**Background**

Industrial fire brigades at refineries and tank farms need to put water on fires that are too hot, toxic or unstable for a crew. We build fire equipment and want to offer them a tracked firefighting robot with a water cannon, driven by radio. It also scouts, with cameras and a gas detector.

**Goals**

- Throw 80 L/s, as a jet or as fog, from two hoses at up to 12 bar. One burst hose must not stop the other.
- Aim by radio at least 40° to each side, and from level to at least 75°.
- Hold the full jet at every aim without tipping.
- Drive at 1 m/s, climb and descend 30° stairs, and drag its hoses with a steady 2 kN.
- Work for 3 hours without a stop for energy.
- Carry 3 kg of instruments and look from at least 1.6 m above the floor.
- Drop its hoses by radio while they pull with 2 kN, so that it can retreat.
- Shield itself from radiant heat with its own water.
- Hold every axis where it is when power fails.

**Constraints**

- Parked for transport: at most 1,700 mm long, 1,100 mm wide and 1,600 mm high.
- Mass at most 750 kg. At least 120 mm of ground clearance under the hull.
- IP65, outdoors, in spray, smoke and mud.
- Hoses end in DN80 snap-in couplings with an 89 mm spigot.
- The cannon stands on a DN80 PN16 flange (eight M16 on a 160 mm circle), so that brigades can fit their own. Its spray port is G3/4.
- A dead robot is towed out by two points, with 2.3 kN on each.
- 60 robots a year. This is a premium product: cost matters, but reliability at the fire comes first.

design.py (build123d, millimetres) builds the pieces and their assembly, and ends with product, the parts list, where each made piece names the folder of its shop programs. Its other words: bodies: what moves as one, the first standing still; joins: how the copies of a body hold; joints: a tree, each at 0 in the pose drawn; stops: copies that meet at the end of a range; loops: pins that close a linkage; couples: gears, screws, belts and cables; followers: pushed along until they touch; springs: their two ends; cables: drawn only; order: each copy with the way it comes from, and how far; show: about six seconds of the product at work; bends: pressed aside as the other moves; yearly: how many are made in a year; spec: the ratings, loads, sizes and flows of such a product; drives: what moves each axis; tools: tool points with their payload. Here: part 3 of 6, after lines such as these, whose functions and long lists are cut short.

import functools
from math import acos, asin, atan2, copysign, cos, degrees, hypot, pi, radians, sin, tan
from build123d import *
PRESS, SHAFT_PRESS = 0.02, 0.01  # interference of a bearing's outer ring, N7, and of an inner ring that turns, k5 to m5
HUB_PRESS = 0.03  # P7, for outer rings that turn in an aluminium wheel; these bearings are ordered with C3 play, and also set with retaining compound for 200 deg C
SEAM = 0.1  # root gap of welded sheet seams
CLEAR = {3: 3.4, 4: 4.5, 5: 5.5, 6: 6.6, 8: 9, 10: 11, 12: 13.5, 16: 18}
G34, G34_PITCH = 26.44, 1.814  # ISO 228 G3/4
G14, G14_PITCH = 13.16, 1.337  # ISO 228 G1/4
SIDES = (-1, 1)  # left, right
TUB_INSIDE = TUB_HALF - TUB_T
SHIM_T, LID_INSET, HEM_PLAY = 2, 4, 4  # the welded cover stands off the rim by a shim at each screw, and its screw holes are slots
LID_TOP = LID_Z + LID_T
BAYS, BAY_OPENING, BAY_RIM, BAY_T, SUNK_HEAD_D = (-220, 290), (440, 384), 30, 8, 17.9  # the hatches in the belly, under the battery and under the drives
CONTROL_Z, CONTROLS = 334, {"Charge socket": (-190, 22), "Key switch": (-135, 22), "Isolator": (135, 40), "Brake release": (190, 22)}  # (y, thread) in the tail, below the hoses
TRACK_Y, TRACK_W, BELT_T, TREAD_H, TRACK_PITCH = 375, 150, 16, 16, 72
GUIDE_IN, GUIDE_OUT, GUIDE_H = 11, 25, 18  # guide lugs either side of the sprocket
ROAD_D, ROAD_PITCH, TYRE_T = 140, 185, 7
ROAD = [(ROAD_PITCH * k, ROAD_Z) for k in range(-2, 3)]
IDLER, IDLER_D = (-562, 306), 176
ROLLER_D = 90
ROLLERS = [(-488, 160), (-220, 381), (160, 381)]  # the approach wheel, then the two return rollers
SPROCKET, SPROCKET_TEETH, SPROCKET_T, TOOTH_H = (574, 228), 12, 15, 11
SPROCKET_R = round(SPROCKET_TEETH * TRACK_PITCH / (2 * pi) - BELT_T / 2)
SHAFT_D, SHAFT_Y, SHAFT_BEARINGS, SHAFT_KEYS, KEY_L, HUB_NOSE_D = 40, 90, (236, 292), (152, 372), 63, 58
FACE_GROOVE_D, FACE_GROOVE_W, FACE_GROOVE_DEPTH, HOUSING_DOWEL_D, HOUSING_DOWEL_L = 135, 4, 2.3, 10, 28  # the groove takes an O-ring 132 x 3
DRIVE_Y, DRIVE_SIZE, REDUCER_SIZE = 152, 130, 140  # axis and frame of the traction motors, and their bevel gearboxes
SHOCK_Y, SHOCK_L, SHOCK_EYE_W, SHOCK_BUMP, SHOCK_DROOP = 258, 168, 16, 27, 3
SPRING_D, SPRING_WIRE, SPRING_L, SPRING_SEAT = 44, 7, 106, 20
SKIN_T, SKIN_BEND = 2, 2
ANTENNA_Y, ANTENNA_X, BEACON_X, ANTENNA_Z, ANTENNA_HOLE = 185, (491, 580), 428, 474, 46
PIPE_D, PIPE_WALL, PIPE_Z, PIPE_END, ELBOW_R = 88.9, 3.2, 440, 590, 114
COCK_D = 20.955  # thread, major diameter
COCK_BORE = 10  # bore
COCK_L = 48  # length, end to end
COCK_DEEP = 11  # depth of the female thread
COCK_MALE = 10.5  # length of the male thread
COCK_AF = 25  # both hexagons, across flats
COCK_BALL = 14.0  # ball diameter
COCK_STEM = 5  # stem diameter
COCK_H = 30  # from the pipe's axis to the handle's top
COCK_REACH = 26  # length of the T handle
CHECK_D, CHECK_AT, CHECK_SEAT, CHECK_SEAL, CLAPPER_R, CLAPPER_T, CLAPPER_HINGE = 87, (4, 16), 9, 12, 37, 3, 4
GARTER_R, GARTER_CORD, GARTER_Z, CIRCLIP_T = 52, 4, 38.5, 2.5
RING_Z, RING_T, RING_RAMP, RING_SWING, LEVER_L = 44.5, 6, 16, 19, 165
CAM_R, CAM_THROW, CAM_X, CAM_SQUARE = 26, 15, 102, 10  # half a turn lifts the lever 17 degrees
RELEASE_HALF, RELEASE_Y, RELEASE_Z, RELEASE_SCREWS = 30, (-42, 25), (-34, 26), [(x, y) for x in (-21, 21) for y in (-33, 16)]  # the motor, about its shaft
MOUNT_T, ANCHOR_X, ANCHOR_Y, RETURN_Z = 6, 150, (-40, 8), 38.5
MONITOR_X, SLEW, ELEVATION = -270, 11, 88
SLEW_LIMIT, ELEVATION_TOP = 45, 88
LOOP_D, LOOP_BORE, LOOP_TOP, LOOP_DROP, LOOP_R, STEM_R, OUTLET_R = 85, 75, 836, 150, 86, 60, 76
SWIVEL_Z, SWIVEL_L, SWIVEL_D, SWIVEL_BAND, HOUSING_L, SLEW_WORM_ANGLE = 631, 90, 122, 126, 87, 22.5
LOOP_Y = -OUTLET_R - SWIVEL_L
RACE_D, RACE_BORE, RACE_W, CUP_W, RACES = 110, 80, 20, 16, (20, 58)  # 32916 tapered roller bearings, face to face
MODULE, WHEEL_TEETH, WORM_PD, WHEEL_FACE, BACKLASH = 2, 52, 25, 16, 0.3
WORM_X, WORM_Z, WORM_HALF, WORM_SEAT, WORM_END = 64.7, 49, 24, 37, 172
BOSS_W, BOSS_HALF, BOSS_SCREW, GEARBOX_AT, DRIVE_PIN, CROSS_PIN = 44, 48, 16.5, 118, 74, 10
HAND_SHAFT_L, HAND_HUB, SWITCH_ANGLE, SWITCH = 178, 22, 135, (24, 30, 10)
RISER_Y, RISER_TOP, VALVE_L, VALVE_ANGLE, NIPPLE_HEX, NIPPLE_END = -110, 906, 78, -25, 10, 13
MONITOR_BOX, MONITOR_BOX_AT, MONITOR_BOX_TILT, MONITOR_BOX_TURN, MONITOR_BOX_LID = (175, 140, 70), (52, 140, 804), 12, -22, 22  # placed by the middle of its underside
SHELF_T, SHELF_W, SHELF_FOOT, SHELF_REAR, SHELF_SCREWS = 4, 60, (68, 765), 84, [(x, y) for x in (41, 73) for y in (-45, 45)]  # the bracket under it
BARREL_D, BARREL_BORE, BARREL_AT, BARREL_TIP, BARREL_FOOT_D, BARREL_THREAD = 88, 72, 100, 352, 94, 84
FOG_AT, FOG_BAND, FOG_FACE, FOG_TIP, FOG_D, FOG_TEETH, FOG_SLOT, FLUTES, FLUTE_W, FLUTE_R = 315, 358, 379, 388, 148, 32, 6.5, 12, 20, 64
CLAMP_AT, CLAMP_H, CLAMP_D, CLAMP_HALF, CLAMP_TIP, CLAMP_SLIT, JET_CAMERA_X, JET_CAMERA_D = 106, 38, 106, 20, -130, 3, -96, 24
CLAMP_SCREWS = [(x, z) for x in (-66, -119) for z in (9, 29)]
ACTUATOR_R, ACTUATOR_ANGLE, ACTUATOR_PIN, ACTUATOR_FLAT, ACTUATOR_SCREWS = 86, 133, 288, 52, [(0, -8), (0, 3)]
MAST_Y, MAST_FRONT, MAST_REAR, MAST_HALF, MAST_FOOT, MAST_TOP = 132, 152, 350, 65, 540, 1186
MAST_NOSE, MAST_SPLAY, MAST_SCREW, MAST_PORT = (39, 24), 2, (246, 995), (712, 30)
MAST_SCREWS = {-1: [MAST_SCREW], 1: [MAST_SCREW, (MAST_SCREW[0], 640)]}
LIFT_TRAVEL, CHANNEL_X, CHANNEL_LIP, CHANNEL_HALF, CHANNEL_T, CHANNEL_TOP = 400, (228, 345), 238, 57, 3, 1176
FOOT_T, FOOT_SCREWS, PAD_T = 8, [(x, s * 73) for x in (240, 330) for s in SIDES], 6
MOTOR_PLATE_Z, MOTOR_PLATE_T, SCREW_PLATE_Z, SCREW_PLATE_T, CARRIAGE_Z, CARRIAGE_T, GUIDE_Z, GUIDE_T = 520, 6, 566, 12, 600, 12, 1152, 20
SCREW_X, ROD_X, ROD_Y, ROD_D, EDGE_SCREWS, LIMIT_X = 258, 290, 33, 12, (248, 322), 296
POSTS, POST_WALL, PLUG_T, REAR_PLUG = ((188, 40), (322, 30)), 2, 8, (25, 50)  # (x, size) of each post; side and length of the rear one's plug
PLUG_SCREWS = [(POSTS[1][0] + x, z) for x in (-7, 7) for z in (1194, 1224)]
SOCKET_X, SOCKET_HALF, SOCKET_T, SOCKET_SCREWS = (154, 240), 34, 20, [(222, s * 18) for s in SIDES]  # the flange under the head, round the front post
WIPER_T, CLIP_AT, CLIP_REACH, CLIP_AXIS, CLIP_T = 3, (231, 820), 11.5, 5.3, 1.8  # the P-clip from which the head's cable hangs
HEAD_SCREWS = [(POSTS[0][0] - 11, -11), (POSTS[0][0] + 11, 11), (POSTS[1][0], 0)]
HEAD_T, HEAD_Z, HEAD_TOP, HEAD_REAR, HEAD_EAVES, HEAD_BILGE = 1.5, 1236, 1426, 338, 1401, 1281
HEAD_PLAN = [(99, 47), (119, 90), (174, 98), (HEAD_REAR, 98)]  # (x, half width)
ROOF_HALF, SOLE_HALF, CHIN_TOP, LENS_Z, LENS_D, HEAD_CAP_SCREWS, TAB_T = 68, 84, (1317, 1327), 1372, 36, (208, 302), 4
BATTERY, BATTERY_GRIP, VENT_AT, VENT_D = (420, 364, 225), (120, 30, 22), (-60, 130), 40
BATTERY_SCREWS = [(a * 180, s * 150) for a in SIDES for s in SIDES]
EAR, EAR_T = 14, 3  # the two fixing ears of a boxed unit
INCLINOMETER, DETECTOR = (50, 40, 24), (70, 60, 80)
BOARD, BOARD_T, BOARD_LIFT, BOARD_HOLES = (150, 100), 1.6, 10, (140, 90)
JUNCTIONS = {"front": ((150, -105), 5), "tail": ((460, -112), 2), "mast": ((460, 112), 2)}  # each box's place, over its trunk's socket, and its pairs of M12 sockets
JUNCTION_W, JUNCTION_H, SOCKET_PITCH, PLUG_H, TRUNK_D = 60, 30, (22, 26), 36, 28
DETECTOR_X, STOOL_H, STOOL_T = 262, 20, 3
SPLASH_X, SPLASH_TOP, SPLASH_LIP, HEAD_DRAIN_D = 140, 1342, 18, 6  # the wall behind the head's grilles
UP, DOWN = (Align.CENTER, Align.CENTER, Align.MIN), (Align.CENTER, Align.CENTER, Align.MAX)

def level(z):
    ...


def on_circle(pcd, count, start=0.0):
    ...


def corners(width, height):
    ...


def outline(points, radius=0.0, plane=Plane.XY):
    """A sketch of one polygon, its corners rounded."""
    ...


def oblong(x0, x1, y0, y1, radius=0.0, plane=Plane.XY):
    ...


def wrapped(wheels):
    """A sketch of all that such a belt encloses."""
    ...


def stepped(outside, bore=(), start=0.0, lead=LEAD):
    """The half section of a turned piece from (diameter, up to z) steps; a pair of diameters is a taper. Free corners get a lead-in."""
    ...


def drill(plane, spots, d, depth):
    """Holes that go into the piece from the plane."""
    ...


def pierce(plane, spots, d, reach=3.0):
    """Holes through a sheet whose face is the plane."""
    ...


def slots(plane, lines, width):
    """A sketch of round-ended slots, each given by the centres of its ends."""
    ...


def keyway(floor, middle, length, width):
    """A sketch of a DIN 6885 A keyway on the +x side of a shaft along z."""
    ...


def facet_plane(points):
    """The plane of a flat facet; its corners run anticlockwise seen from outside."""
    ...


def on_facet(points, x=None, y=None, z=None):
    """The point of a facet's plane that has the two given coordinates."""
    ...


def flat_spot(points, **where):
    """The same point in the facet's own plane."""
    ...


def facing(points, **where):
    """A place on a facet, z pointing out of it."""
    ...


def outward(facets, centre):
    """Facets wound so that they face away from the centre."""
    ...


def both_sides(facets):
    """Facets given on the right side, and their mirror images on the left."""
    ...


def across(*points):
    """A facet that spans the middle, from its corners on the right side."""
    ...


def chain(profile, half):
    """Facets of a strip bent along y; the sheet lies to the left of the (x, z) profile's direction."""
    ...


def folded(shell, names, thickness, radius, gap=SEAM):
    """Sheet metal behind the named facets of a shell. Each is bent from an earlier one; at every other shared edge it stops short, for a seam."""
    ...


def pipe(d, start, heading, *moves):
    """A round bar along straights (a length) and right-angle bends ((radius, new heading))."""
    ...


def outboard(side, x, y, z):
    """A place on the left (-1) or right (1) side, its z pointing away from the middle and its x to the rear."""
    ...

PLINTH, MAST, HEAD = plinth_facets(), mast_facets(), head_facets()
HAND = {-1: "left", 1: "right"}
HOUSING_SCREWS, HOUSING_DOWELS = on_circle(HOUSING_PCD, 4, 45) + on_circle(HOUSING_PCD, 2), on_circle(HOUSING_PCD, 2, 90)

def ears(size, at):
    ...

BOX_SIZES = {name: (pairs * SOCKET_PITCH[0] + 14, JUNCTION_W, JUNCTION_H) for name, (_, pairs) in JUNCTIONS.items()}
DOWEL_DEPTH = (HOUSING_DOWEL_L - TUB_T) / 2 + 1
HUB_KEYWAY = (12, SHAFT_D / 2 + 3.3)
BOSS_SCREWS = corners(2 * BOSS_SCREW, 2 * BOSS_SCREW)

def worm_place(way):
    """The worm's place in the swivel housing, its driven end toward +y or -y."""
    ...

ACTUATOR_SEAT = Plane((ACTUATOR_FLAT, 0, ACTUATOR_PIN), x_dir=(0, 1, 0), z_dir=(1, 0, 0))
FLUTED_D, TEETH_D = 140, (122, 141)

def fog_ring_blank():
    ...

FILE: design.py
def make_fog_ring():
    with BuildPart() as ring:
        add(fog_ring_blank())
        extrude(slots(level(FOG_AT), zip(on_circle(2 * FLUTE_R + FLUTE_W, FLUTES), on_circle(FOG_D + 2 * FLUTE_W, FLUTES)), FLUTE_W), FOG_BAND - FOG_AT, mode=Mode.SUBTRACT)
        extrude(slots(level(FOG_FACE), zip(on_circle(TEETH_D[0] - 8, FOG_TEETH), on_circle(FOG_D + 8, FOG_TEETH)), FOG_SLOT), FOG_TIP - FOG_FACE, mode=Mode.SUBTRACT)
    return ring.part


ACTUATOR_AT = on_circle(2 * ACTUATOR_R, 1, ACTUATOR_ANGLE)[0]
CLAMP_FACE = Plane.XZ.offset(CLAMP_HALF)
CLAMP_BORE, CAMERA_BORE = BARREL_FOOT_D + 0.06, JET_CAMERA_D + 0.04


def nozzle_clamp_plan():
    with BuildSketch() as plan:
        Circle(CLAMP_D / 2)
        add(oblong(CLAMP_TIP, 0, -CLAMP_HALF, CLAMP_HALF, 6))
        add(slots(Plane.XY, [((0, 0), ACTUATOR_AT)], 24))
        fillet(plan.vertices().filter_by(lambda v: abs(hypot(v.X, v.Y) - CLAMP_D / 2) < 0.01 and v.X < 0), 7)
    return plan.sketch


def make_nozzle_clamp():
    """A slit collar that grips the barrel and the jet camera, with a lug for the actuator's rod."""
    with BuildPart() as clamp:
        extrude(nozzle_clamp_plan(), CLAMP_H)
        drill(level(CLAMP_H), [(0, 0)], CLAMP_BORE, CLAMP_H)
        drill(level(CLAMP_H), [(JET_CAMERA_X, 0)], CAMERA_BORE, CLAMP_H)
        extrude(oblong(CLAMP_TIP - 1, 0, -CLAMP_SLIT / 2, CLAMP_SLIT / 2), CLAMP_H, mode=Mode.SUBTRACT)
        drill(level(CLAMP_H), [ACTUATOR_AT], 8, CLAMP_H)
        drill(CLAMP_FACE, CLAMP_SCREWS, CLEAR[5], CLAMP_HALF)
        drill(Plane.XZ, CLAMP_SCREWS, 5, CLAMP_HALF)
    return clamp.part


CURTAIN_WEB, CURTAIN_TOP = (74, 86), 107


def make_curtain_nozzle():
    with BuildPart() as body:
        revolve(stepped([((34, 46), 8), (46, 24), (57, 29), (48, 64), (38, 82), (69, CURTAIN_TOP)], [(G34, 19), (23, CURTAIN_WEB[0]), (0, CURTAIN_WEB[1]), (30, 92), ((30, 65), CURTAIN_TOP)]), Axis.Z)
        drill(level(CURTAIN_WEB[1]), [(0, 0)], 8, CURTAIN_WEB[1] - CURTAIN_WEB[0])
        drill(level(CURTAIN_WEB[1]), on_circle(17, 6), 5, CURTAIN_WEB[1] - CURTAIN_WEB[0])
    return body.part


def make_curtain_deflector():
    with BuildPart() as cone:
        revolve(stepped([(8, CURTAIN_WEB[1] - 2.5), (6.2, CURTAIN_WEB[1]), (11, 89), ((11, 62), CURTAIN_TOP + 1.5), (62, CURTAIN_TOP + 4.5)], start=CURTAIN_WEB[0] + 1), Axis.Z)
        drill(level(CURTAIN_TOP + 4.5), on_circle(16, 2), 3, 4.5)  # for a pin spanner
    return cone.part


# ================================================================ head lift
CHANNEL_IN = CHANNEL_HALF - CHANNEL_T
CHANNEL_WEB = CHANNEL_X[1] - CHANNEL_T
CHANNEL_FOOT = LID_TOP + FOOT_T
RODS = [(ROD_X, s * ROD_Y) for s in SIDES]
NUT_SCREWS = [(SCREW_X + x, y) for x, y in on_circle(38, 4, 45)]
MOTOR_SCREWS = [(SCREW_X + x, y) for x, y in on_circle(32, 4, 45)]
EDGE_LEVELS = (SCREW_PLATE_Z + SCREW_PLATE_T / 2, GUIDE_Z + GUIDE_T / 2)
LIMIT_LEVELS = (CARRIAGE_Z + CARRIAGE_T / 2, CARRIAGE_Z + CARRIAGE_T / 2 + LIFT_TRAVEL)
LIMIT_SCREWS = [(LIMIT_X + x, z) for z in LIMIT_LEVELS for x in (-9, 9)]


def make_lift_foot():
    with BuildPart() as foot:
        extrude(oblong(CHANNEL_X[0] - 10, CHANNEL_X[1] + 12, -84, 84, 6), FOOT_T)
        drill(level(FOOT_T), FOOT_SCREWS, CLEAR[8], FOOT_T)
    return foot.part


def make_lift_channel():
    foot, top = ([(x, CHANNEL_HALF, z) for x in (CHANNEL_LIP, CHANNEL_X[1])] for z in (CHANNEL_FOOT, CHANNEL_TOP))
    facets = outward({"web": across(foot[1], top[1])} | both_sides({"flange": foot + top[::-1]}), (SCREW_X, 0, CARRIAGE_Z))
    with BuildPart() as channel:
        add(folded(facets, ["web", "left flange", "right flange"], CHANNEL_T, CHANNEL_T))
        extrude(oblong(CLIP_AT[0] - 7, CHANNEL_LIP, CLIP_AT[1] - 12, CLIP_AT[1] + 12, plane=Plane.XZ.offset(-CHANNEL_HALF)), CHANNEL_T)
        drill(Plane.XZ.offset(-CHANNEL_IN), [CLIP_AT], CLEAR[5], CHANNEL_T)
        for side, y in zip(SIDES, (CHANNEL_HALF, -CHANNEL_IN)):
            drill(Plane.XZ.offset(y), [*MAST_SCREWS[side], *((x, z) for x in EDGE_SCREWS for z in EDGE_LEVELS)], CLEAR[5], CHANNEL_T)
        drill(Plane.XZ.offset(CHANNEL_HALF), LIMIT_SCREWS, CLEAR[3], CHANNEL_T)
        drill(Plane.YZ.offset(CHANNEL_X[1]), [(0, MOTOR_PLATE_Z + 26)], 24, CHANNEL_T)  # for the key that tightens the coupling
    return channel.part


def make_shroud_pad():
    with BuildPart() as pad:
        extrude(oblong(-8, 8, -14, 14, 2), PAD_T)
        drill(level(PAD_T), [(0, 0)], 5, PAD_T)
    return pad.part


def shelf(front, room):
    return oblong(front, CHANNEL_WEB - room, -CHANNEL_IN, CHANNEL_IN, 5)


def edge_holes(z):
    for side in SIDES:
        drill(Plane(outboard(side, 0, CHANNEL_IN, z)), [(x, 0) for x in EDGE_SCREWS], 5, 17)


def make_motor_plate():
    with BuildPart() as plate:
        extrude(shelf(CHANNEL_X[0], 0), MOTOR_PLATE_T)
        drill(level(MOTOR_PLATE_T), [(SCREW_X, 0)], 25.2, MOTOR_PLATE_T)
        extrude(oblong(CHANNEL_X[0], SCREW_X, -4.5, 4.5), MOTOR_PLATE_T, mode=Mode.SUBTRACT)  # lets the motor's shaft in
        drill(level(MOTOR_PLATE_T), MOTOR_SCREWS, CLEAR[4], MOTOR_PLATE_T)
    return plate.part


def make_screw_plate():
    with BuildPart() as plate:
        extrude(shelf(CHANNEL_X[0], 1), SCREW_PLATE_T)
        top = level(SCREW_PLATE_T)
        drill(top, [(SCREW_X, 0)], 28 - PRESS, 8)
        drill(top, [(SCREW_X, 0)], 23, SCREW_PLATE_T)
        drill(top, RODS, CLEAR[6], SCREW_PLATE_T)
        edge_holes(SCREW_PLATE_T / 2)
    return plate.part


def lift_plan(half, rear):
    nose, waist = POSTS[0][0] - POSTS[0][1] / 2 - 7, POSTS[0][1] / 2 + 6
    return outline([(x, y) for x, y, _ in across((nose, waist, 0), (CHANNEL_X[0] - 12, waist, 0), (CHANNEL_X[0] + 2, half, 0), (rear, half, 0))], 5)


def make_top_guide():
    with BuildPart() as guide:
        extrude(lift_plan(CHANNEL_IN, CHANNEL_WEB - 1), GUIDE_T)
        for x, size in POSTS:
            extrude(oblong(x - size / 2 - 0.3, x + size / 2 + 0.3, -size / 2 - 0.3, size / 2 + 0.3, 4), GUIDE_T, mode=Mode.SUBTRACT)
        drill(level(GUIDE_T), [(SCREW_X, 0), *RODS], ROD_D + 0.1, GUIDE_T)
        edge_holes(GUIDE_T / 2)
    return guide.part


ROD_L = GUIDE_Z + GUIDE_T - SCREW_PLATE_Z - SCREW_PLATE_T


def make_guide_rod():
    with BuildPart() as rod:
        Cylinder(ROD_D / 2, ROD_L, align=UP)
        drill(Plane((0, 0, 0), z_dir=(0, 0, -1)), [(0, 0)], 6, 18)
    return rod.part


def make_carriage():
    with BuildPart() as carriage:
        extrude(lift_plan(CHANNEL_IN - 9, CHANNEL_WEB - 3), CARRIAGE_T)
        top = level(CARRIAGE_T)
        drill(top, [(SCREW_X, 0)], 28.4, CARRIAGE_T)
        drill(top, NUT_SCREWS, 5, CARRIAGE_T)
        drill(top, RODS, ROD_D + 2, CARRIAGE_T)
        drill(top, [(POSTS[0][0], 0)], 20, CARRIAGE_T)  # the head's cable
        drill(top, [(POSTS[1][0], 0)], 12, CARRIAGE_T)  # vents the rear post
    return carriage.part


REAR_POST_L, POST_R = HEAD_Z - CARRIAGE_Z - CARRIAGE_T, 4
LIFT_POST_L = REAR_POST_L - PLUG_T
PLUG_Y = POST_WALL + (REAR_PLUG[0] - POSTS[1][1]) / 2  # its screws draw the rear plug against the post's left wall


def lift_post(size, length):
    with BuildPart() as post:
        with BuildSketch():
            RectangleRounded(size, size, POST_R)
            RectangleRounded(size - 2 * POST_WALL, size - 2 * POST_WALL, POST_R - POST_WALL, mode=Mode.SUBTRACT)
        extrude(amount=length)
    return post.part


def plug_screws(length):
    """Where they lie on the left face of a piece of this length that ends under the head."""
    return [(x - POSTS[1][0], z - HEAD_Z + length) for x, z in PLUG_SCREWS]


def make_front_post():
    return lift_post(POSTS[0][1], LIFT_POST_L)


def make_rear_post():
    with BuildPart() as post:
        add(lift_post(POSTS[1][1], REAR_POST_L))
        drill(Plane.XZ.offset(POSTS[1][1] / 2), plug_screws(REAR_POST_L), CLEAR[3], POST_WALL)
    return post.part


def make_front_plug():
    x, half = POSTS[0][0], POSTS[0][1] / 2 - 1
    with BuildPart() as plug:
        extrude(oblong(x - half, x + half, -half, half, POST_R - 1), PLUG_T)
        drill(level(PLUG_T), HEAD_SCREWS[:2], 6, PLUG_T)
        drill(level(PLUG_T), [(x, 0)], 14, PLUG_T)
    return plug.part


def make_rear_plug():
    side, length = REAR_PLUG
    with BuildPart() as plug:
        extrude(oblong(-side / 2, side / 2, -side / 2, side / 2, POST_R - POST_WALL), length)
        drill(level(length), [(0, -PLUG_Y)], 6, 14)
        drill(Plane.XZ.offset(side / 2), plug_screws(length), 3, 9)
    return plug.part


def make_head_socket():
    x, half = POSTS[0][0], POSTS[0][1] / 2 + 0.3
    with BuildPart() as socket:
        extrude(oblong(*SOCKET_X, -SOCKET_HALF, SOCKET_HALF, 8), SOCKET_T)
        extrude(oblong(x - half, x + half, -half, half, POST_R), SOCKET_T, mode=Mode.SUBTRACT)
        drill(level(SOCKET_T), SOCKET_SCREWS, 6, SOCKET_T)
    return socket.part


# ================================================================ mast shroud and head
def louvres(wall, middles, length):
    for u, v in middles:
        extrude(oblong(u - length / 2, u + length / 2, v - 3, v + 3, 1, facet_plane(wall)), -SKIN_T, mode=Mode.SUBTRACT)


def mast_louvres(side):
    wall = MAST[f"{HAND[side]} side"]
    louvres(wall, [flat_spot(wall, x=297.5, z=z) for z in range(1103, 1160, 14)], 45)
    pierce(facet_plane(wall), [flat_spot(wall, x=x, z=z) for x, z in MAST_SCREWS[side]], CLEAR[5])


def make_mast_shroud():
    front = MAST["front"]
    with BuildPart() as shroud:
        add(folded(MAST, ["front", "left cheek", "right cheek", "left side"], SKIN_T, SKIN_BEND))
        louvres(front, [flat_spot(front, y=0, z=z) for z in (1150, 1163, 1176)], 28)
        pierce(facet_plane(front), [flat_spot(front, y=0, z=MAST_PORT[0])], MAST_PORT[1])
        mast_louvres(-1)
    return shroud.part


def make_mast_back():
    with BuildPart() as back:
        add(folded(MAST, ["back", "right side"], SKIN_T, SKIN_BEND))
        mast_louvres(1)
    return back.part


def make_mast_cap():
    with BuildPart() as lid:
        add(folded(MAST, ["cap"], SKIN_T, SKIN_BEND))
        for x, size in POSTS:
            extrude(oblong(x - size / 2 - 2, x + size / 2 + 2, -size / 2 - 2, size / 2 + 2, 4, level(MAST_TOP)), -SKIN_T, mode=Mode.SUBTRACT)
    return lid.part

def make_post_wiper():
    """Lies on the mast's cap and hugs both posts."""
    with BuildPart() as wiper:
        extrude(oblong(POSTS[0][0] - 27, MAST_REAR - 5, -26, 26, 6), WIPER_T)
        for x, size in POSTS:
            half = size / 2 - 0.3
            extrude(oblong(x - half, x + half, -half, half, POST_R - 0.3), WIPER_T, mode=Mode.SUBTRACT)
    return wiper.part


def make_head_band():
    front = HEAD["front"]
    with BuildPart() as band:
        add(folded(HEAD, ["front", *(f"{hand} {name}" for name in ("corner", "cheek", "side") for hand in HAND.values())], HEAD_T, HEAD_T))
        pierce(facet_plane(front), [flat_spot(front, y=0, z=LENS_Z)], LENS_D + 0.5)
        lip, out = Vector(max(HEAD["front"], key=lambda p: (p[1], -p[2]))), facet_plane(HEAD["right corner"]).z_dir
        relief = across(*(tuple(lip + out.cross(Vector(0, 0, 3)) + out * depth) for depth in (12, -6)))
        extrude(outline([(x, y) for x, y, _ in relief], plane=level(lip.Z + 0.6)), -2.4, mode=Mode.SUBTRACT)  # bend relief, closed by the chin's weld
        for side in SIDES:
            corner = HEAD[f"{HAND[side]} corner"]
            grille = [(flat_spot(corner, y=side * (52.5 + 9.2 * k), z=z + 3 * k), flat_spot(corner, y=side * (56 + 9.2 * k), z=z + 3 * k + 1.2)) for k in range(4) for z in range(1256, 1297, 10)]
            extrude(slots(facet_plane(corner), grille, 3.4), -HEAD_T, mode=Mode.SUBTRACT)
    return band.part


def make_head_chin():
    with BuildPart() as chin:
        add(folded(HEAD, ["chin", "shelf"], HEAD_T, HEAD_T))
    return chin.part


def make_head_baffle():
    """Spray that comes through the grilles stops here and runs out by the slots at its foot; air goes round its lip to the gas detector."""
    def half_width(facet, x, z):
        wall = HEAD[f"right {facet}"]
        return on_facet(wall, x=x, z=z)[1] - (HEAD_T + SEAM) / facet_plane(wall).z_dir.Y

    sole, tip = HEAD_Z + HEAD_T + SEAM, SPLASH_X - SPLASH_LIP
    foot, full = half_width("bilge", SPLASH_X, sole), half_width("cheek", SPLASH_X - HEAD_T, SPLASH_TOP)
    chine = sole + (full - foot) * (HEAD_BILGE - HEAD_Z) / (HEAD_PLAN[-1][1] - SOLE_HALF)
    facets = {"wall": across((SPLASH_X, foot, sole), (SPLASH_X, full, chine), (SPLASH_X, full, SPLASH_TOP)), "lip": across((SPLASH_X, full, SPLASH_TOP), (tip, full - 3, SPLASH_TOP))}
    with BuildPart() as baffle:
        add(folded(outward(facets, (DETECTOR_X, 0, HEAD_TOP)), ["wall", "lip"], HEAD_T, HEAD_T))
    return baffle.part


def make_detector_stool():
    """Keeps the gas detector off the head's floor; z = 0 is its top."""
    half = DETECTOR[0] / 2 + EAR + 2 * STOOL_T
    with BuildPart() as stool:
        add(folded(chain([(half, -STOOL_H), (half, 0), (-half, 0), (-half, -STOOL_H)], 20), [1, 0, 2], STOOL_T, STOOL_T))
        drill(Plane.XY, ears(DETECTOR, (0, 0)), 4, STOOL_T)
    return stool.part


def make_head_floor():
    with BuildPart() as floor:
        add(folded(HEAD, ["floor", "left bilge", "right bilge"], HEAD_T, HEAD_T))
        top = level(HEAD_Z + HEAD_T)
        drill(top, HEAD_SCREWS + SOCKET_SCREWS, CLEAR[6], HEAD_T)
        drill(top, [(POSTS[0][0], 0)], 14, HEAD_T)
        extrude(slots(top, [((SPLASH_X - 10, s * 12), (SPLASH_X - 10, s * 66)) for s in SIDES], HEAD_DRAIN_D), -HEAD_T, mode=Mode.SUBTRACT)  # drains
        drill(top, [(x, s * 70) for x in (SPLASH_X + 12, HEAD_REAR - 12) for s in SIDES], HEAD_DRAIN_D, HEAD_T)
    return floor.part


def make_head_back():
    back = HEAD["back"]
    with BuildPart() as plate:
        add(folded(HEAD, ["back"], HEAD_T, HEAD_T))
        pierce(facet_plane(back), [flat_spot(back, y=0, z=LENS_Z)], LENS_D + 0.5)
    return plate.part


ROOF_SCREW_Y, EAVES_SCREW_Y = ROOF_HALF - 10, HEAD_PLAN[-1][1] - 11
CAP_SCREWS = [facing(HEAD[name], x=x, y=s * y) for s in SIDES for x in HEAD_CAP_SCREWS for name, y in (("roof", ROOF_SCREW_Y), (f"{HAND[s]} eaves", EAVES_SCREW_Y))]


def make_head_cap():
    with BuildPart() as lid:
        add(folded(HEAD, ["roof", "left eaves", "right eaves"], HEAD_T, HEAD_T, gap=0.5))
        for place in CAP_SCREWS:
            pierce(Plane(place), [(0, 0)], CLEAR[4])
    return lid.part


def make_head_tab():
    """Lies inside the roof, eaves and side; drawn with x across the head."""
    full = HEAD_PLAN[-1][1]
    slope = atan2(HEAD_TOP - HEAD_EAVES, full - ROOF_HALF)
    ridge, chine = (ROOF_HALF - HEAD_T * tan(slope / 2), HEAD_TOP - HEAD_T), (full - HEAD_T, HEAD_EAVES - HEAD_T * tan(pi / 4 - slope / 2))
    facets = chain([(chine[0], HEAD_EAVES - 22), chine, ridge, (ROOF_SCREW_Y - 7, ridge[1])], (HEAD_CAP_SCREWS[1] - HEAD_CAP_SCREWS[0]) / 2 + 10)
    with BuildPart() as tab:
        add(folded(facets, [1, 0, 2], TAB_T, TAB_T))
        for place in CAP_SCREWS[len(CAP_SCREWS) // 2:]:
            pierce(Plane(Rot(0, 0, -90) * Pos(-sum(HEAD_CAP_SCREWS) / 2, 0, 0) * place), [(0, 0)], 4, HEAD_T + TAB_T + 1)
    return tab.part


# ================================================================ bought parts
ACROSS_FLATS = {4: 7, 5: 8, 8: 13, 10: 16, 12: 18, 16: 24, 24: 36}
SOCKET_HEAD = {3: (5.5, 2.5), 4: (7, 3), 5: (8.5, 4), 6: (10, 5), 8: (13, 6), 10: (16, 8), 12: (18, 10)}
BUTTON_HEAD = {3: (5.7, 2), 4: (7.6, 2.5), 5: (9.5, 3), 6: (10.5, 4), 10: (17.5, 6)}
NUT_HEIGHT = {"ISO4032": {4: 3.2, 5: 4.7}, "ISO7040": {10: 8.4, 12: 10.8}}


def hexagon(flats, z):
    return outline(on_circle(flats / cos(pi / 6), 6), plane=level(z))


def lathe(outside, bore=(), start=0.0, lead=0.0):
    with BuildPart() as part:
        revolve(stepped(outside, bore, start, lead), Axis.Z)
    return part.part


@functools.cache
def standard(name):
    """A screw, nut or O-ring by its standard's name."""
    family, size = name.split()
    d, length = (*map(float, size.strip("M").split("x")), 0)[:2]
    with BuildPart() as part:
        if family == "ORING":
            Torus((d + length) / 2, length / 2)
        elif length:
            add(lathe([((0.88 * d, d), 0.06 * d - length), (d, 0)], start=-length))
        if family == "ISO4762":
            head, key = SOCKET_HEAD[d]
            add(lathe([(head, 0.9 * d), ((head, 0.89 * head), d)]))
            extrude(hexagon(key, d), -0.55 * d, mode=Mode.SUBTRACT)
        elif family == "ISO7380":
            head, key = BUTTON_HEAD[d]
            add(lathe([(head, 0.08 * d), ((head, 0.85 * head), 0.28 * d), ((0.85 * head, key * 1.25), 0.55 * d)]))
            extrude(hexagon(key, 0.55 * d), -0.3 * d, mode=Mode.SUBTRACT)
        elif family == "ISO10642":
            add(lathe([((d, SUNK_HEAD_D), 0)], start=(d - SUNK_HEAD_D) / 2))
            extrude(hexagon(5, 0), -3, mode=Mode.SUBTRACT)
        elif family == "ISO4017":
            extrude(hexagon(ACROSS_FLATS[d], 0), {10: 6.4, 16: 10}[d])
        elif family == "ISO4026":
            extrude(hexagon(d / 2, 0), -0.6 * d, mode=Mode.SUBTRACT)
        elif family != "ORING":
            height = NUT_HEIGHT[family][d] if family in NUT_HEIGHT else d / 2
            extrude(hexagon(ACROSS_FLATS[d], 0), height)
            if family == "ISO7040":
                add(lathe([(0.94 * ACROSS_FLATS[d], height + 0.3 * d)], start=height))
            drill(level(2 * d), [(0, 0)], d, 2 * d)
    return part.part


BEARINGS = {6001: (12, 28, 8), 6006: (30, 55, 13), 6201: (12, 32, 10), 6204: (20, 47, 14), 6208: (40, 80, 18)}


def bearing_ring(number, outer):
    bore, outside, width = BEARINGS[number]
    split = bore + 0.32 * (outside - bore)
    return lathe([(outside if outer else split, width)], [(split + 0.6 if outer else bore, width)], lead=0.3)


def make_swivel_cone():
    """With its rollers; z = 0 is the small end."""
    return lathe([((90, 100), RACE_W)], [(RACE_BORE, RACE_W)], lead=0.3)


def make_swivel_cup():
    return lathe([(RACE_D, CUP_W)], [((90.06, 98.06), CUP_W)], lead=0.3)


def washer(bore, d, thickness):
    return lathe([(d, thickness)], [(bore, thickness)])


def make_hem_shim():
    """A horseshoe that is stuck to the rim after a trial fit of the cover; x points up."""
    with BuildPart() as shim:
        extrude(oblong(-12, 6, -8, 8, 2), SHIM_T)
        extrude(slots(Plane.XY, [((0, 0), (8, 0))], CLEAR[5]), SHIM_T, mode=Mode.SUBTRACT)
    return shim.part


def parallel_key(width, height, length):
    """DIN 6885 A, its sole on x = 0 and its middle at z = 0."""
    with BuildPart() as key:
        extrude(keyway(0, 0, length, width), height)
    return key.part


def flanged_bush(bore, outside, length, flange, thickness):
    return lathe([(outside, 0), (flange, thickness)], [(bore + 0.06, thickness)], thickness - length)


def spring_pin(length):
    return lathe([(4, length / 2)], [(2.4, length / 2)], -length / 2)


def boxed_unit(size):
    """A sealed box that stands on two fixing ears."""
    with BuildPart() as unit:
        Box(*size, align=UP)
        fillet(unit.edges().filter_by(Axis.Z), 4)
        Box(size[0] + 2 * EAR, 18, EAR_T, align=UP)
        drill(level(EAR_T), ears(size, (0, 0)), CLEAR[4], EAR_T)
    return unit.part


def box_sockets(name):
    pairs = JUNCTIONS[name][1]
    return [(SOCKET_PITCH[0] * (k - (pairs - 1) / 2), s * SOCKET_PITCH[1] / 2) for s in SIDES for k in range(pairs)]


def junction_box(name):
    """It plugs down onto its trunk's socket in the lid."""
    with BuildPart() as box:
        add(boxed_unit(BOX_SIZES[name]))
        with Locations(*((x, y, JUNCTION_H) for x, y in box_sockets(name))):
            Cylinder(6, 10, align=UP)
        revolve(stepped([(TRUNK_D + 11, 6), (TRUNK_D + 0.4, 14.5)], lead=0), Axis.Z, mode=Mode.SUBTRACT)
    return box.part


def make_lead_plug():
    return lathe([(15, 13), (13, PLUG_H - 8), ((13, 9), PLUG_H)], [(12, 10.5), (0, PLUG_H)])


def make_isolator():
    with BuildPart() as switch:
        add(lathe([(CONTROLS["Isolator"][1], 0), (52, 6), (26, 14)], start=-60))
        extrude(oblong(-26, 26, -6, 6, 4, level(14)), 16)
    return switch.part


def make_cable_clip():
    with BuildPart() as clip:
        extrude(oblong(0, CLIP_REACH + 6, -6, 6, 1), CLIP_T)
        with Locations((0, 0, CLIP_AXIS + 0.1)):
            Cylinder(CLIP_AXIS, 12, rotation=(90, 0, 0))
            Cylinder(3.1, 12, rotation=(90, 0, 0), mode=Mode.SUBTRACT)
        drill(level(CLIP_T), [(CLIP_REACH, 0)], 5.3, CLIP_T)
    return clip.part


def panel_unit(bezel, d, depth, window):
    """A round lamp, camera or switch whose threaded body passes through a panel at z = 0."""
    return lathe([(d, 0), (bezel, 2.5)], [(0, -3), (window, 2.5)], -depth)


def panel_lens(window):
    return lathe([(window, 1), ((window, window * 0.7), 2.5)], start=-3)


def ring_nut_height(d):
    return 8 if d > 50 else 5


def ring_nut(d):
    return lathe([(d + 9, ring_nut_height(d))], [(d, ring_nut_height(d))])


def make_track():
    wheels = [(ROAD[0], ROAD_D / 2), (ROAD[-1], ROAD_D / 2), (SPROCKET, SPROCKET_R), *((at, ROLLER_D / 2) for at in ROLLERS[:0:-1]), (IDLER, IDLER_D / 2), (ROLLERS[0], ROLLER_D / 2)]
    cord = wrapped([(at, r + BELT_T / 2) for at, r in wheels]).face().outer_wire()
    count = round(cord.length / TRACK_PITCH)
    first = cord.param_at_point((SPROCKET[0] + SPROCKET_R + BELT_T / 2, SPROCKET[1]))

    def station(pitches):
        """x along the belt, z out of it, y across."""
        share = (first + pitches / count) % 1
        at, along = cord.position_at(share), cord.tangent_at(share)
        out = Vector(along.Y, -along.X) * (1 if Vector(along.Y, -along.X).dot(at - Vector(0, SPROCKET[1])) > 0 else -1)
        return Plane(at, x_dir=(-out.Y, out.X, 0), z_dir=out).location

    cleat = [(-10, 5), (10, 5), (10, 49), (17, 60), (13, 74), (-10, 59), (-10, 37), (-25, 37), (-25, 18), (-10, 18)]
    treads = [extrude(outline([(u, s * w) for u, w in cleat], plane=level(BELT_T / 2 - 6)), TREAD_H + 6, taper=10) for s in SIDES]
    guide = extrude(outline([(-19, -2), (-7, -BELT_T / 2 - GUIDE_H), (7, -BELT_T / 2 - GUIDE_H), (19, -2)], plane=Plane.XZ), (GUIDE_OUT - GUIDE_IN) / 2, both=True)
    pocket = extrude(outline([(-21, -14), (21, -14), (11, 5), (-11, 5)], plane=Plane.XZ), SPROCKET_T / 2 + 2.5, both=True)
    with BuildPart() as track:
        extrude(wrapped([(at, r + BELT_T) for at, r in wheels]), TRACK_W / 2, both=True)
        extrude(wrapped(wheels), TRACK_W / 2, both=True, mode=Mode.SUBTRACT)
        add([station(k + j / 2) * tread for k in range(count) for j, tread in enumerate(treads)])
        add([station(k + 0.5) * Pos(0, s * (GUIDE_IN + GUIDE_OUT) / 2) * guide for k in range(count) for s in SIDES])
        add([station(k) * pocket for k in range(count)], mode=Mode.SUBTRACT)
        extrude(oblong(IDLER[0], SPROCKET[0], -TREAD_H, 0), TRACK_W, both=True, mode=Mode.SUBTRACT)  # the floor flattens the tread
    return track.part


SHOCK_NOSE = -96  # the end of the damper's tube, from the upper eye


def shock_eye(z, d, bore):
    with BuildPart() as eye:
        with Locations((0, 0, z)):
            Cylinder(d / 2, SHOCK_EYE_W - 0.4, rotation=(90, 0, 0))
            Cylinder(bore / 2, SHOCK_EYE_W, rotation=(90, 0, 0), mode=Mode.SUBTRACT)
    return eye.part


def make_shock_body():
    with BuildPart() as body:
        add(lathe([(27, -SPRING_SEAT), (SPRING_D + 2, 4 - SPRING_SEAT), (14, -10)], [(10.1, SHOCK_NOSE + 6), (20.1, -30), (0, -10)], SHOCK_NOSE))
        add(shock_eye(0, 26, 16.05))
    return body.part


def make_shock_rod():
    seat, piston = -SPRING_SEAT - SPRING_L, SHOCK_NOSE + 6 + SHOCK_DROOP
    with BuildPart() as rod:
        add(lathe([(14, seat - 4), (SPRING_D + 2, seat), (27, SHOCK_NOSE - SHOCK_BUMP), (10, piston), (20, piston + 10)], start=8 - SHOCK_L))
        add(shock_eye(-SHOCK_L, 22, 12.05))
    return rod.part


def make_shock_spring():
    return lathe([(SPRING_D, -SPRING_SEAT)], [(SPRING_D - 2 * SPRING_WIRE, -SPRING_SEAT)], -SPRING_SEAT - SPRING_L)


def make_shoulder_screw():
    with BuildPart() as screw:
        add(lathe([(10, 0), (11.97, SHOCK_EYE_W), (18, SHOCK_EYE_W + 9)], start=-16))
        extrude(hexagon(6, SHOCK_EYE_W + 9), -4.5, mode=Mode.SUBTRACT)
    return screw.part


REDUCER_NECK, MOTOR_END, BRAKE_END, BRAKE_D, BRAKE_LEVER = -160, -330, -385, 110, 86
REDUCER_IN = TUB_INSIDE - REDUCER_SIZE


def make_track_reducer():
    """A planetary stage ahead of a bevel gearbox; z is the distance from the robot's middle, along the drive shaft."""
    half = REDUCER_SIZE / 2
    with BuildPart() as case:
        extrude(oblong(-half, half, -half, half, 10, level(REDUCER_IN)), REDUCER_SIZE)
        with BuildSketch(Plane.YZ.offset(REDUCER_NECK)):
            with Locations((0, DRIVE_Y)):
                Circle(half - 2)
        extrude(amount=10 - half - REDUCER_NECK)
        add(lathe([(79.9, SHAFT_BEARINGS[0] - 0.5)], start=TUB_INSIDE))  # the spigot stops short of the bearing, which leaves the stack its end float
        drill(level(SHAFT_BEARINGS[0]), [(0, 0)], 68, SHAFT_BEARINGS[0] - TUB_INSIDE)
        drill(level(TUB_INSIDE), [(0, 0)], 56.2, REDUCER_SIZE)
        drill(level(DRIVE_Y + 10.1), [(0, 0)], 66.2, 20.2)
        drill(level(TUB_INSIDE), HOUSING_SCREWS, 10, 20)
        drill(level(TUB_INSIDE), HOUSING_DOWELS, HOUSING_DOWEL_D + 0.05, DOWEL_DEPTH)
    return case.part


def make_track_output():
    with BuildPart() as quill:
        add(lathe([(56, DRIVE_Y - 10), (66, DRIVE_Y + 10), (56, TUB_INSIDE - 1)], [(SHAFT_D, TUB_INSIDE - 1)], REDUCER_IN + 1))
        extrude(oblong(0, HUB_KEYWAY[1], -HUB_KEYWAY[0] / 2, HUB_KEYWAY[0] / 2), TUB_INSIDE, mode=Mode.SUBTRACT)
    return quill.part


def make_track_motor():
    with BuildPart() as motor:
        with BuildSketch(Plane.YZ.offset(REDUCER_NECK)) as frame:
            with Locations((0, DRIVE_Y)):
                Rectangle(DRIVE_SIZE, DRIVE_SIZE)
            chamfer(frame.vertices(), 16)
        extrude(amount=MOTOR_END - REDUCER_NECK)
    return motor.part


def track_brake(side):
    """Its hand release lever stands upright."""
    with BuildPart() as brake:
        with BuildSketch(Plane.YZ.offset(MOTOR_END)):
            with Locations((0, DRIVE_Y)):
                Circle(BRAKE_D / 2)
        extrude(amount=BRAKE_END - MOTOR_END)
        extrude(oblong(0, -side * BRAKE_LEVER, DRIVE_Y - 8, DRIVE_Y + 8, plane=Plane.YZ.offset(MOTOR_END - 24)), -8)
    return brake.part


def make_battery():
    """With a recessed grip in each end, and tapped feet."""
    (length, _, height), (width, gap, depth) = BATTERY, BATTERY_GRIP
    with BuildPart() as battery:
        Box(*BATTERY, align=UP)
        fillet(battery.edges().filter_by(Axis.Z), 8)
        for end in SIDES:
            extrude(oblong(-width / 2, width / 2, height - 2 * gap, height - gap, 10, Plane.YZ.offset(end * length / 2)), -end * depth, mode=Mode.SUBTRACT)
        drill(level(14), BATTERY_SCREWS, 8, 14)
    return battery.part


def make_gland():
    with BuildPart() as gland:
        add(lathe([(20, 0), (22, 20), ((22, 17), 25)], start=-10))
        extrude(hexagon(24, 0), 5)
        drill(level(25), [(0, 0)], 12.5, 35)
    return gland.part


def grommet(hole, wall, bore):
    """z = 0 is the wall's outer face."""
    return lathe([((hole, hole + 4), -wall), (hole, 0), (hole + 4, 2)], [(bore, 2)], -wall - 3)


def make_standoff():
    with BuildPart() as post:
        extrude(hexagon(5.5, 0), BOARD_LIFT)
        add(lathe([(3, 0)], start=-6))
        drill(level(BOARD_LIFT), [(0, 0)], 3, 7)
    return post.part


def make_pipe_elbow():
    with BuildPart() as elbow:
        add(pipe(PIPE_D, (ELBOW_R, 0, 0), (-1, 0, 0), (ELBOW_R, (0, 0, 1))))
        add(pipe(PIPE_D - 2 * PIPE_WALL, (ELBOW_R + 1, 0, 0), (-1, 0, 0), 1, (ELBOW_R, (0, 0, 1)), 1), mode=Mode.SUBTRACT)
    return elbow.part


def make_check_valve():
    """Two sprung half discs shut against its seat when its hose has the lower pressure. It is pressed in with its hinge upright."""
    d, (low, high) = CHECK_D + HUB_PRESS, CHECK_AT
    with BuildPart() as body:
        add(lathe([(d, CHECK_SEAL - 2), (CHECK_D - 4.8, CHECK_SEAL + 2), (d, high)], [(2 * CLAPPER_R + 2, CHECK_SEAT), (68, high)], low))
        extrude(oblong(-CLAPPER_HINGE - 2, CLAPPER_HINGE + 2, -35, 35, plane=level(CHECK_SEAT)), high - CHECK_SEAT)
        extrude(oblong(CLAPPER_T - CLAPPER_HINGE, CLAPPER_HINGE - CLAPPER_T, -CLAPPER_R - 2, CLAPPER_R + 2, plane=level(low)), CHECK_SEAT - low)
    return body.part


def make_clapper():
    """It hinges about y."""
    with BuildPart() as plate:
        with BuildSketch():
            with Locations((-CLAPPER_HINGE, 0)):
                Circle(CLAPPER_R)
            add(oblong(0, CLAPPER_R, -CLAPPER_R, CLAPPER_R), mode=Mode.INTERSECT)
        extrude(amount=-CLAPPER_T)
    return plate.part


def make_garter_spring():
    return Torus(GARTER_R + GARTER_CORD / 2 - 0.2, GARTER_CORD / 2)


RETURN_L, ANCHOR_NECK = ANCHOR_Y[1] - ANCHOR_Y[0], 3.4


def make_return_spring():
    """Its loops hang on two pins, at z = 0 and RETURN_L."""
    loop = 4.5 - ANCHOR_NECK / 2
    with BuildPart() as spring:
        add(lathe([(11, RETURN_L - 4.5)], [(9, RETURN_L - 4.5)], 4.5))
        with Locations((0, 0, loop), (0, 0, RETURN_L - loop)):
            Torus(5, 0.5, rotation=(0, 90, 0))
    return spring.part


def make_anchor_pin():
    """z = 0 is the middle of its neck."""
    return lathe([(5.02, -1), (ANCHOR_NECK, 1), (5, 3)], start=-12)


def make_release_motor():
    """Drawn about its shaft."""
    with BuildPart() as case:
        extrude(oblong(-RELEASE_HALF, RELEASE_HALF, *RELEASE_Y, 6, level(RELEASE_Z[0])), RELEASE_Z[1] - RELEASE_Z[0])
        drill(level(RELEASE_Z[1]), [(0, 0)], 14.1, 20)
        drill(level(RELEASE_Z[1]), RELEASE_SCREWS, 6, 12)
    return case.part


def make_release_motor_output():
    half, tip = CAM_SQUARE / 2, RING_Z + RING_T - 0.2
    with BuildPart() as shaft:
        add(lathe([(14, RING_Z)], start=RELEASE_Z[1] - 20))
        extrude(oblong(-half, half, -half, half, 1.2, level(RING_Z)), tip - RING_Z)
        drill(level(tip), [(0, 0)], 6, 14)
    return shaft.part


def make_pressure_sensor():
    with BuildPart() as sensor:
        add(lathe([(G14, 0), (22, 56), (14, 70)], start=-12))
        extrude(hexagon(24, 0), 10)
    return sensor.part


def make_grease_nipple():
    with BuildPart() as nipple:
        add(lathe([(6, 0), (4.5, 6), ((4.5, 6.5), 7.5), ((6.5, 4), 10)], start=-5.5))
        extrude(hexagon(7, 0), 3)
    return nipple.part


GEARBOX_HALF, GEAR_MOTOR_END, BOOTS, BOOT_END = 30, -190, ((160,), (150, 174)), -45


def gear_motor(boots):
    """Drawn on the worm's axis; the motor points to -x, and its leads leave through boots."""
    with BuildPart() as case:
        extrude(oblong(-BOSS_W / 2, BOSS_W / 2, -BOSS_W / 2, BOSS_W / 2, 4, level(BOSS_HALF)), 6)
        add(lathe([(31.8, BOSS_HALF), (30, GEARBOX_AT)], start=WORM_SEAT + 10))
        extrude(oblong(-36, 26, -26, 26, 8, level(GEARBOX_AT - GEARBOX_HALF)), 2 * GEARBOX_HALF)
        for x, length, half, corner in ((-36, 14, 32, 3), (-50, 4, 28, 3), (-54, 36, 30, 5), (-90, 12, 31, 5)):
            extrude(oblong(-half, half, GEARBOX_AT - half, GEARBOX_AT + half, corner, Plane.YZ.offset(x)), -length)
        add(Plane((-102, 0, GEARBOX_AT), z_dir=(-1, 0, 0)).location * lathe([(54, -102 - GEAR_MOTOR_END)], lead=1.5))
        for y, z in corners(50, 50):
            add(Plane((-102, y, GEARBOX_AT + z), z_dir=(-1, 0, 0)).location * lathe([(7, 4)], [(0, 2), (3, 4)]))
        for along in boots:
            add(Pos(-along, 0, GEARBOX_AT) * lathe([((10, 15), BOOT_END + 10), (18, 0)], start=BOOT_END))
        drill(level(GEARBOX_AT + GEARBOX_HALF), BOSS_SCREWS, 7.5, 2 * GEARBOX_HALF)  # its screws and their driver pass through the gearbox
        drill(level(GEARBOX_AT + GEARBOX_HALF), [(0, 0)], 22.2, GEARBOX_AT)
        drill(level(BOSS_HALF + 2), [(0, 0)], 26, 4)
        drill(Plane.YZ.offset(15), [(0, DRIVE_PIN)], 7, 30)
        drill(level(BOSS_HALF + 6), BOSS_SCREWS, CLEAR[4], 6)
    return case.part


def make_gear_motor_output():
    end = GEARBOX_AT + GEARBOX_HALF
    with BuildPart() as quill:
        add(lathe([(22, end)], [(12, end)], DRIVE_PIN - CROSS_PIN))
        drill(Plane.YZ.offset(11), [(0, DRIVE_PIN)], 4, 22)
    return quill.part


def make_swivel_switch():
    with BuildPart() as switch:
        Box(*SWITCH, align=UP)
        fillet(switch.edges().filter_by(Axis.Z), 2)
        drill(level(SWITCH[2]), [(0, 0)], CLEAR[4], SWITCH[2])
    return switch.part


def make_hand_wheel():
    with BuildPart() as wheel:
        revolve(outline([(6, 0), (14, 0), (14, 16), (52, 28), (54, 24), (62, 24), (63, 33), (61, 42), (52, 42), (50, 35), (14, HAND_HUB), (6, HAND_HUB)], plane=Plane.XZ), Axis.Z)
        drill(Plane.YZ.offset(14), [(0, HAND_HUB - CROSS_PIN)], 4, 28)
    return wheel.part


def make_monitor_box():
    """The leads of the elevation motor and of the pattern actuator end in it; from here on, cables made for flexing cross the slew joint."""
    length, width, height = MONITOR_BOX
    seam = Plane.XZ.offset(MONITOR_BOX_LID - width / 2)
    with BuildPart() as box:
        Box(*MONITOR_BOX, align=UP)
        chamfer(box.edges().filter_by(Axis.Z).group_by(Axis.X)[0], 14)
        extrude(oblong(-length, length, -height, 2 * height, 0, seam) - oblong(1 - length / 2, length / 2 - 1, 1, height - 1, 0, seam), 1, mode=Mode.SUBTRACT)
        drill(Plane.XY.offset(10), SHELF_SCREWS, 5, 10)
        with Locations((-length / 2 - 8, width / 2 - MONITOR_BOX_LID - 10, height - 22)):  # stub aerial
            Cylinder(5, 18, rotation=(0, 90, 0))
            Cylinder(4, 55, align=UP)
    return box.part


def make_nipple():
    with BuildPart() as nipple:
        add(lathe([(G34, NIPPLE_HEX + NIPPLE_END)], start=-NIPPLE_END))
        extrude(hexagon(27, 0), NIPPLE_HEX)
        drill(level(NIPPLE_HEX + NIPPLE_END), [(0, 0)], 19, NIPPLE_HEX + 2 * NIPPLE_END)
    return nipple.part


def make_valve_body():
    with BuildPart() as valve:
        extrude(hexagon(31, 0), VALVE_L)
        add(Plane((0, 0, VALVE_L / 2), z_dir=(1, 0, 0)).location * lathe([((34, 42), 14), (42, 22), (30, 44), (12, 84), (19, 88)]))
        extrude(oblong(-7, 7, VALVE_L / 2 - 7, VALVE_L / 2 + 7, plane=Plane.YZ.offset(44)), 40)
        extrude(oblong(-23, 23, VALVE_L / 2 - 23, VALVE_L / 2 + 23, 8, Plane.YZ.offset(22)), 14)
        for spot in corners(34, 34):
            add(Plane((36, spot[0], VALVE_L / 2 + spot[1]), z_dir=(1, 0, 0)).location * lathe([(8, 5)]))
        drill(level(VALVE_L), [(0, 0)], 19, VALVE_L)
        drill(level(VALVE_L), [(0, 0)], G34, NIPPLE_END + 2)
        drill(level(NIPPLE_END + 2), [(0, 0)], G34, NIPPLE_END + 2)
    return valve.part


def make_valve_coil():
    with BuildPart() as coil:
        extrude(oblong(-22, 22, VALVE_L / 2 - 18, VALVE_L / 2 + 18, 3, Plane.YZ.offset(44)), 40)
        extrude(oblong(-7, 7, VALVE_L / 2 - 7, VALVE_L / 2 + 7, plane=Plane.YZ.offset(44)), 40, mode=Mode.SUBTRACT)
    return coil.part


def make_drain_plug():
    with BuildPart() as plug:
        add(lathe([(G14, 0), (18, 4)], start=-10))
        extrude(hexagon(6, 4), -6, mode=Mode.SUBTRACT)
    return plug.part


def make_cock_body():
    with BuildPart() as body:
        with BuildSketch(Plane.YZ.offset(COCK_MALE - COCK_L / 2)):
            Circle(COCK_AF / 2 - 0.5)
        extrude(amount=COCK_L - COCK_MALE - 1)
        with BuildSketch(Plane.YZ.offset(COCK_L / 2)):
            RegularPolygon(COCK_AF / 2, 6, major_radius=False)
        extrude(amount=-COCK_DEEP - 2)
        with BuildSketch(Plane.YZ.offset(COCK_MALE - COCK_L / 2)):  # a second hexagon, to screw the male end in
            RegularPolygon(COCK_AF / 2, 6, major_radius=False)
        extrude(amount=5)
        with BuildSketch(Plane.YZ.offset(-COCK_L / 2)):
            Circle(COCK_D / 2)
        extrude(amount=COCK_MALE + 1)
        chamfer(body.edges().group_by(Axis.X)[0], 0.06 * COCK_D)
        Cylinder(COCK_STEM / 2 + 2.5, 0.62 * COCK_H, align=(Align.CENTER, Align.CENTER, Align.MIN))  # the stem's neck
        with Locations(Rotation(0, 90, 0)):
            Cylinder(COCK_BORE / 2, COCK_L, mode=Mode.SUBTRACT)
        with Locations(Location(((COCK_L - COCK_DEEP) / 2, 0, 0), (0, 90, 0))):
            Cylinder(COCK_D / 2, COCK_DEEP, mode=Mode.SUBTRACT)
        Sphere(COCK_BALL / 2 + 0.15, mode=Mode.SUBTRACT)
        Cylinder(COCK_STEM / 2 + 0.1, COCK_H, align=(Align.CENTER, Align.CENTER, Align.MIN), mode=Mode.SUBTRACT)
    return body.part


def make_cock_handle():
    low = 0.62 * COCK_H + 0.3
    with BuildPart() as handle:
        Sphere(COCK_BALL / 2)
        Cylinder(COCK_STEM / 2, low + 1, align=(Align.CENTER, Align.CENTER, Align.MIN))
        with Locations(Rotation(0, 90, 0)):
            Cylinder(COCK_BORE / 2, COCK_L, mode=Mode.SUBTRACT)
        with BuildSketch(Plane.XY.offset(low)):
            Circle(COCK_STEM / 2 + 2.5)
            SlotOverall(COCK_REACH, 5.5)
        extrude(amount=COCK_H - low)
        fillet(handle.faces().sort_by(Axis.Z)[-1].edges(), 0.8)
        with Locations((0, 0, COCK_H)):  # the screw that holds it on the stem
            Cylinder(2.2, 2.4, mode=Mode.SUBTRACT)
            with Locations((0, 0, -0.7)):
                Cylinder(2, 1.2)
                Box(2.6, 0.6, 1.4, mode=Mode.SUBTRACT)
    return handle.part


ACTUATOR_BODY, ACTUATOR_LUG = (176, 272), 43


def make_actuator():
    """Drawn about the nozzle's axis, on its +x side."""
    low, high = ACTUATOR_BODY
    with BuildPart() as case:
        extrude(slots(level(low), [((ACTUATOR_R, 0), (ACTUATOR_R - 8, -22))], 32), high - low)
        extrude(oblong(ACTUATOR_FLAT, ACTUATOR_FLAT + ACTUATOR_LUG, -9, 9, plane=level(high)), ACTUATOR_PIN + 9 - high)
        drill(level(high - 6), [(ACTUATOR_R, 0)], 12.1, high - low)
        drill(ACTUATOR_SEAT.offset(ACTUATOR_LUG), ACTUATOR_SCREWS, CLEAR[6], ACTUATOR_LUG)
    return case.part


def make_actuator_rod():
    top = CLAMP_AT + CLAMP_H
    return lathe([(8, top), (12, ACTUATOR_BODY[1] - 10)], start=top - 14)


def make_lift_motor():
    with BuildPart() as motor:
        add(lathe([(41.8, -41.5), (42, 0), (25, 2.5)], [(0, -10), (8.1, 2.5)], -108.5))
        drill(Plane.XY, on_circle(32, 4, 45), 4, 8)
    return motor.part


SCREW_SEAT = SCREW_PLATE_Z + SCREW_PLATE_T
COUPLING_Z, SCREW_FOOT, NUT_FLANGE = MOTOR_PLATE_Z + 11, MOTOR_PLATE_Z + 26, 10


def make_lead_screw():
    return lathe([(10, SCREW_PLATE_Z + 2), (12 + SHAFT_PRESS, SCREW_SEAT), (16, GUIDE_Z - 1), (12, GUIDE_Z + GUIDE_T)], start=SCREW_FOOT)


def make_lead_nut():
    with BuildPart() as nut:
        add(lathe([(48, 0), (28, 30)], [(16.1, 30)], -NUT_FLANGE))
        drill(Plane.XY, [(x - SCREW_X, y) for x, y in NUT_SCREWS], CLEAR[5], NUT_FLANGE)
    return nut.part


def make_limit_switch():
    with BuildPart() as switch:
        Box(28, 10, 7, align=UP)
        drill(level(7), [(x - LIMIT_X, 0) for x, _ in LIMIT_SCREWS[:2]], 3, 7)
    return switch.part


ANTENNA_BASE = 112


def make_antenna_base():
    return lathe([(16, 0), (24, 22), (17, 40), (21, 92), ((19, 12), ANTENNA_BASE)], start=-10)


def whip(top, *coils):
    steps = [(7, ANTENNA_BASE + 22), *(step for z, length in coils for step in ((3, z - ANTENNA_Z), (9, z + length - ANTENNA_Z))), (2.4, top - 12 - ANTENNA_Z), (5, top - ANTENNA_Z)]
    return lathe(steps, start=ANTENNA_BASE)


def make_beacon():
    return lathe([(16, 0), (30, 30), (39, 62), ((39, 32), 72), ((32, 14), 78)], start=-10)


# ================================================================ where everything sits
MONITOR = Pos(MONITOR_X, 0, 0) * Rot(0, 0, SLEW)

SLEW_AXIS = Pos(MONITOR_X, 0, SWIVEL_Z)
TRUNNION = MONITOR * Pos(-LOOP_DROP, 0, LOOP_TOP - LOOP_DROP)
SWIVELS = [SLEW_AXIS * Rot(0, 0, SLEW_WORM_ANGLE), TRUNNION * Plane((0, LOOP_Y, 0), x_dir=(1, 0, -1), z_dir=(0, 1, 0)).location]
TOOTH = 360 / WHEEL_TEETH
ROTORS = [SWIVELS[0] * Rot(0, 0, SLEW), SWIVELS[1] * Rot(0, 0, SLEW + TOOTH * round((ELEVATION - ELEVATION_TOP / 2 - SLEW) / TOOTH))]
WORMS = [SWIVELS[0] * worm_place(1), SWIVELS[1] * worm_place(-1)]
AXES = ("Slew", "Elevation")
GEAR_MOTORS = [WORMS[0] * Rot(0, 0, 180), WORMS[1]]
HAND_SHAFT = WORMS[1] * Pos(0, 0, WORM_END)
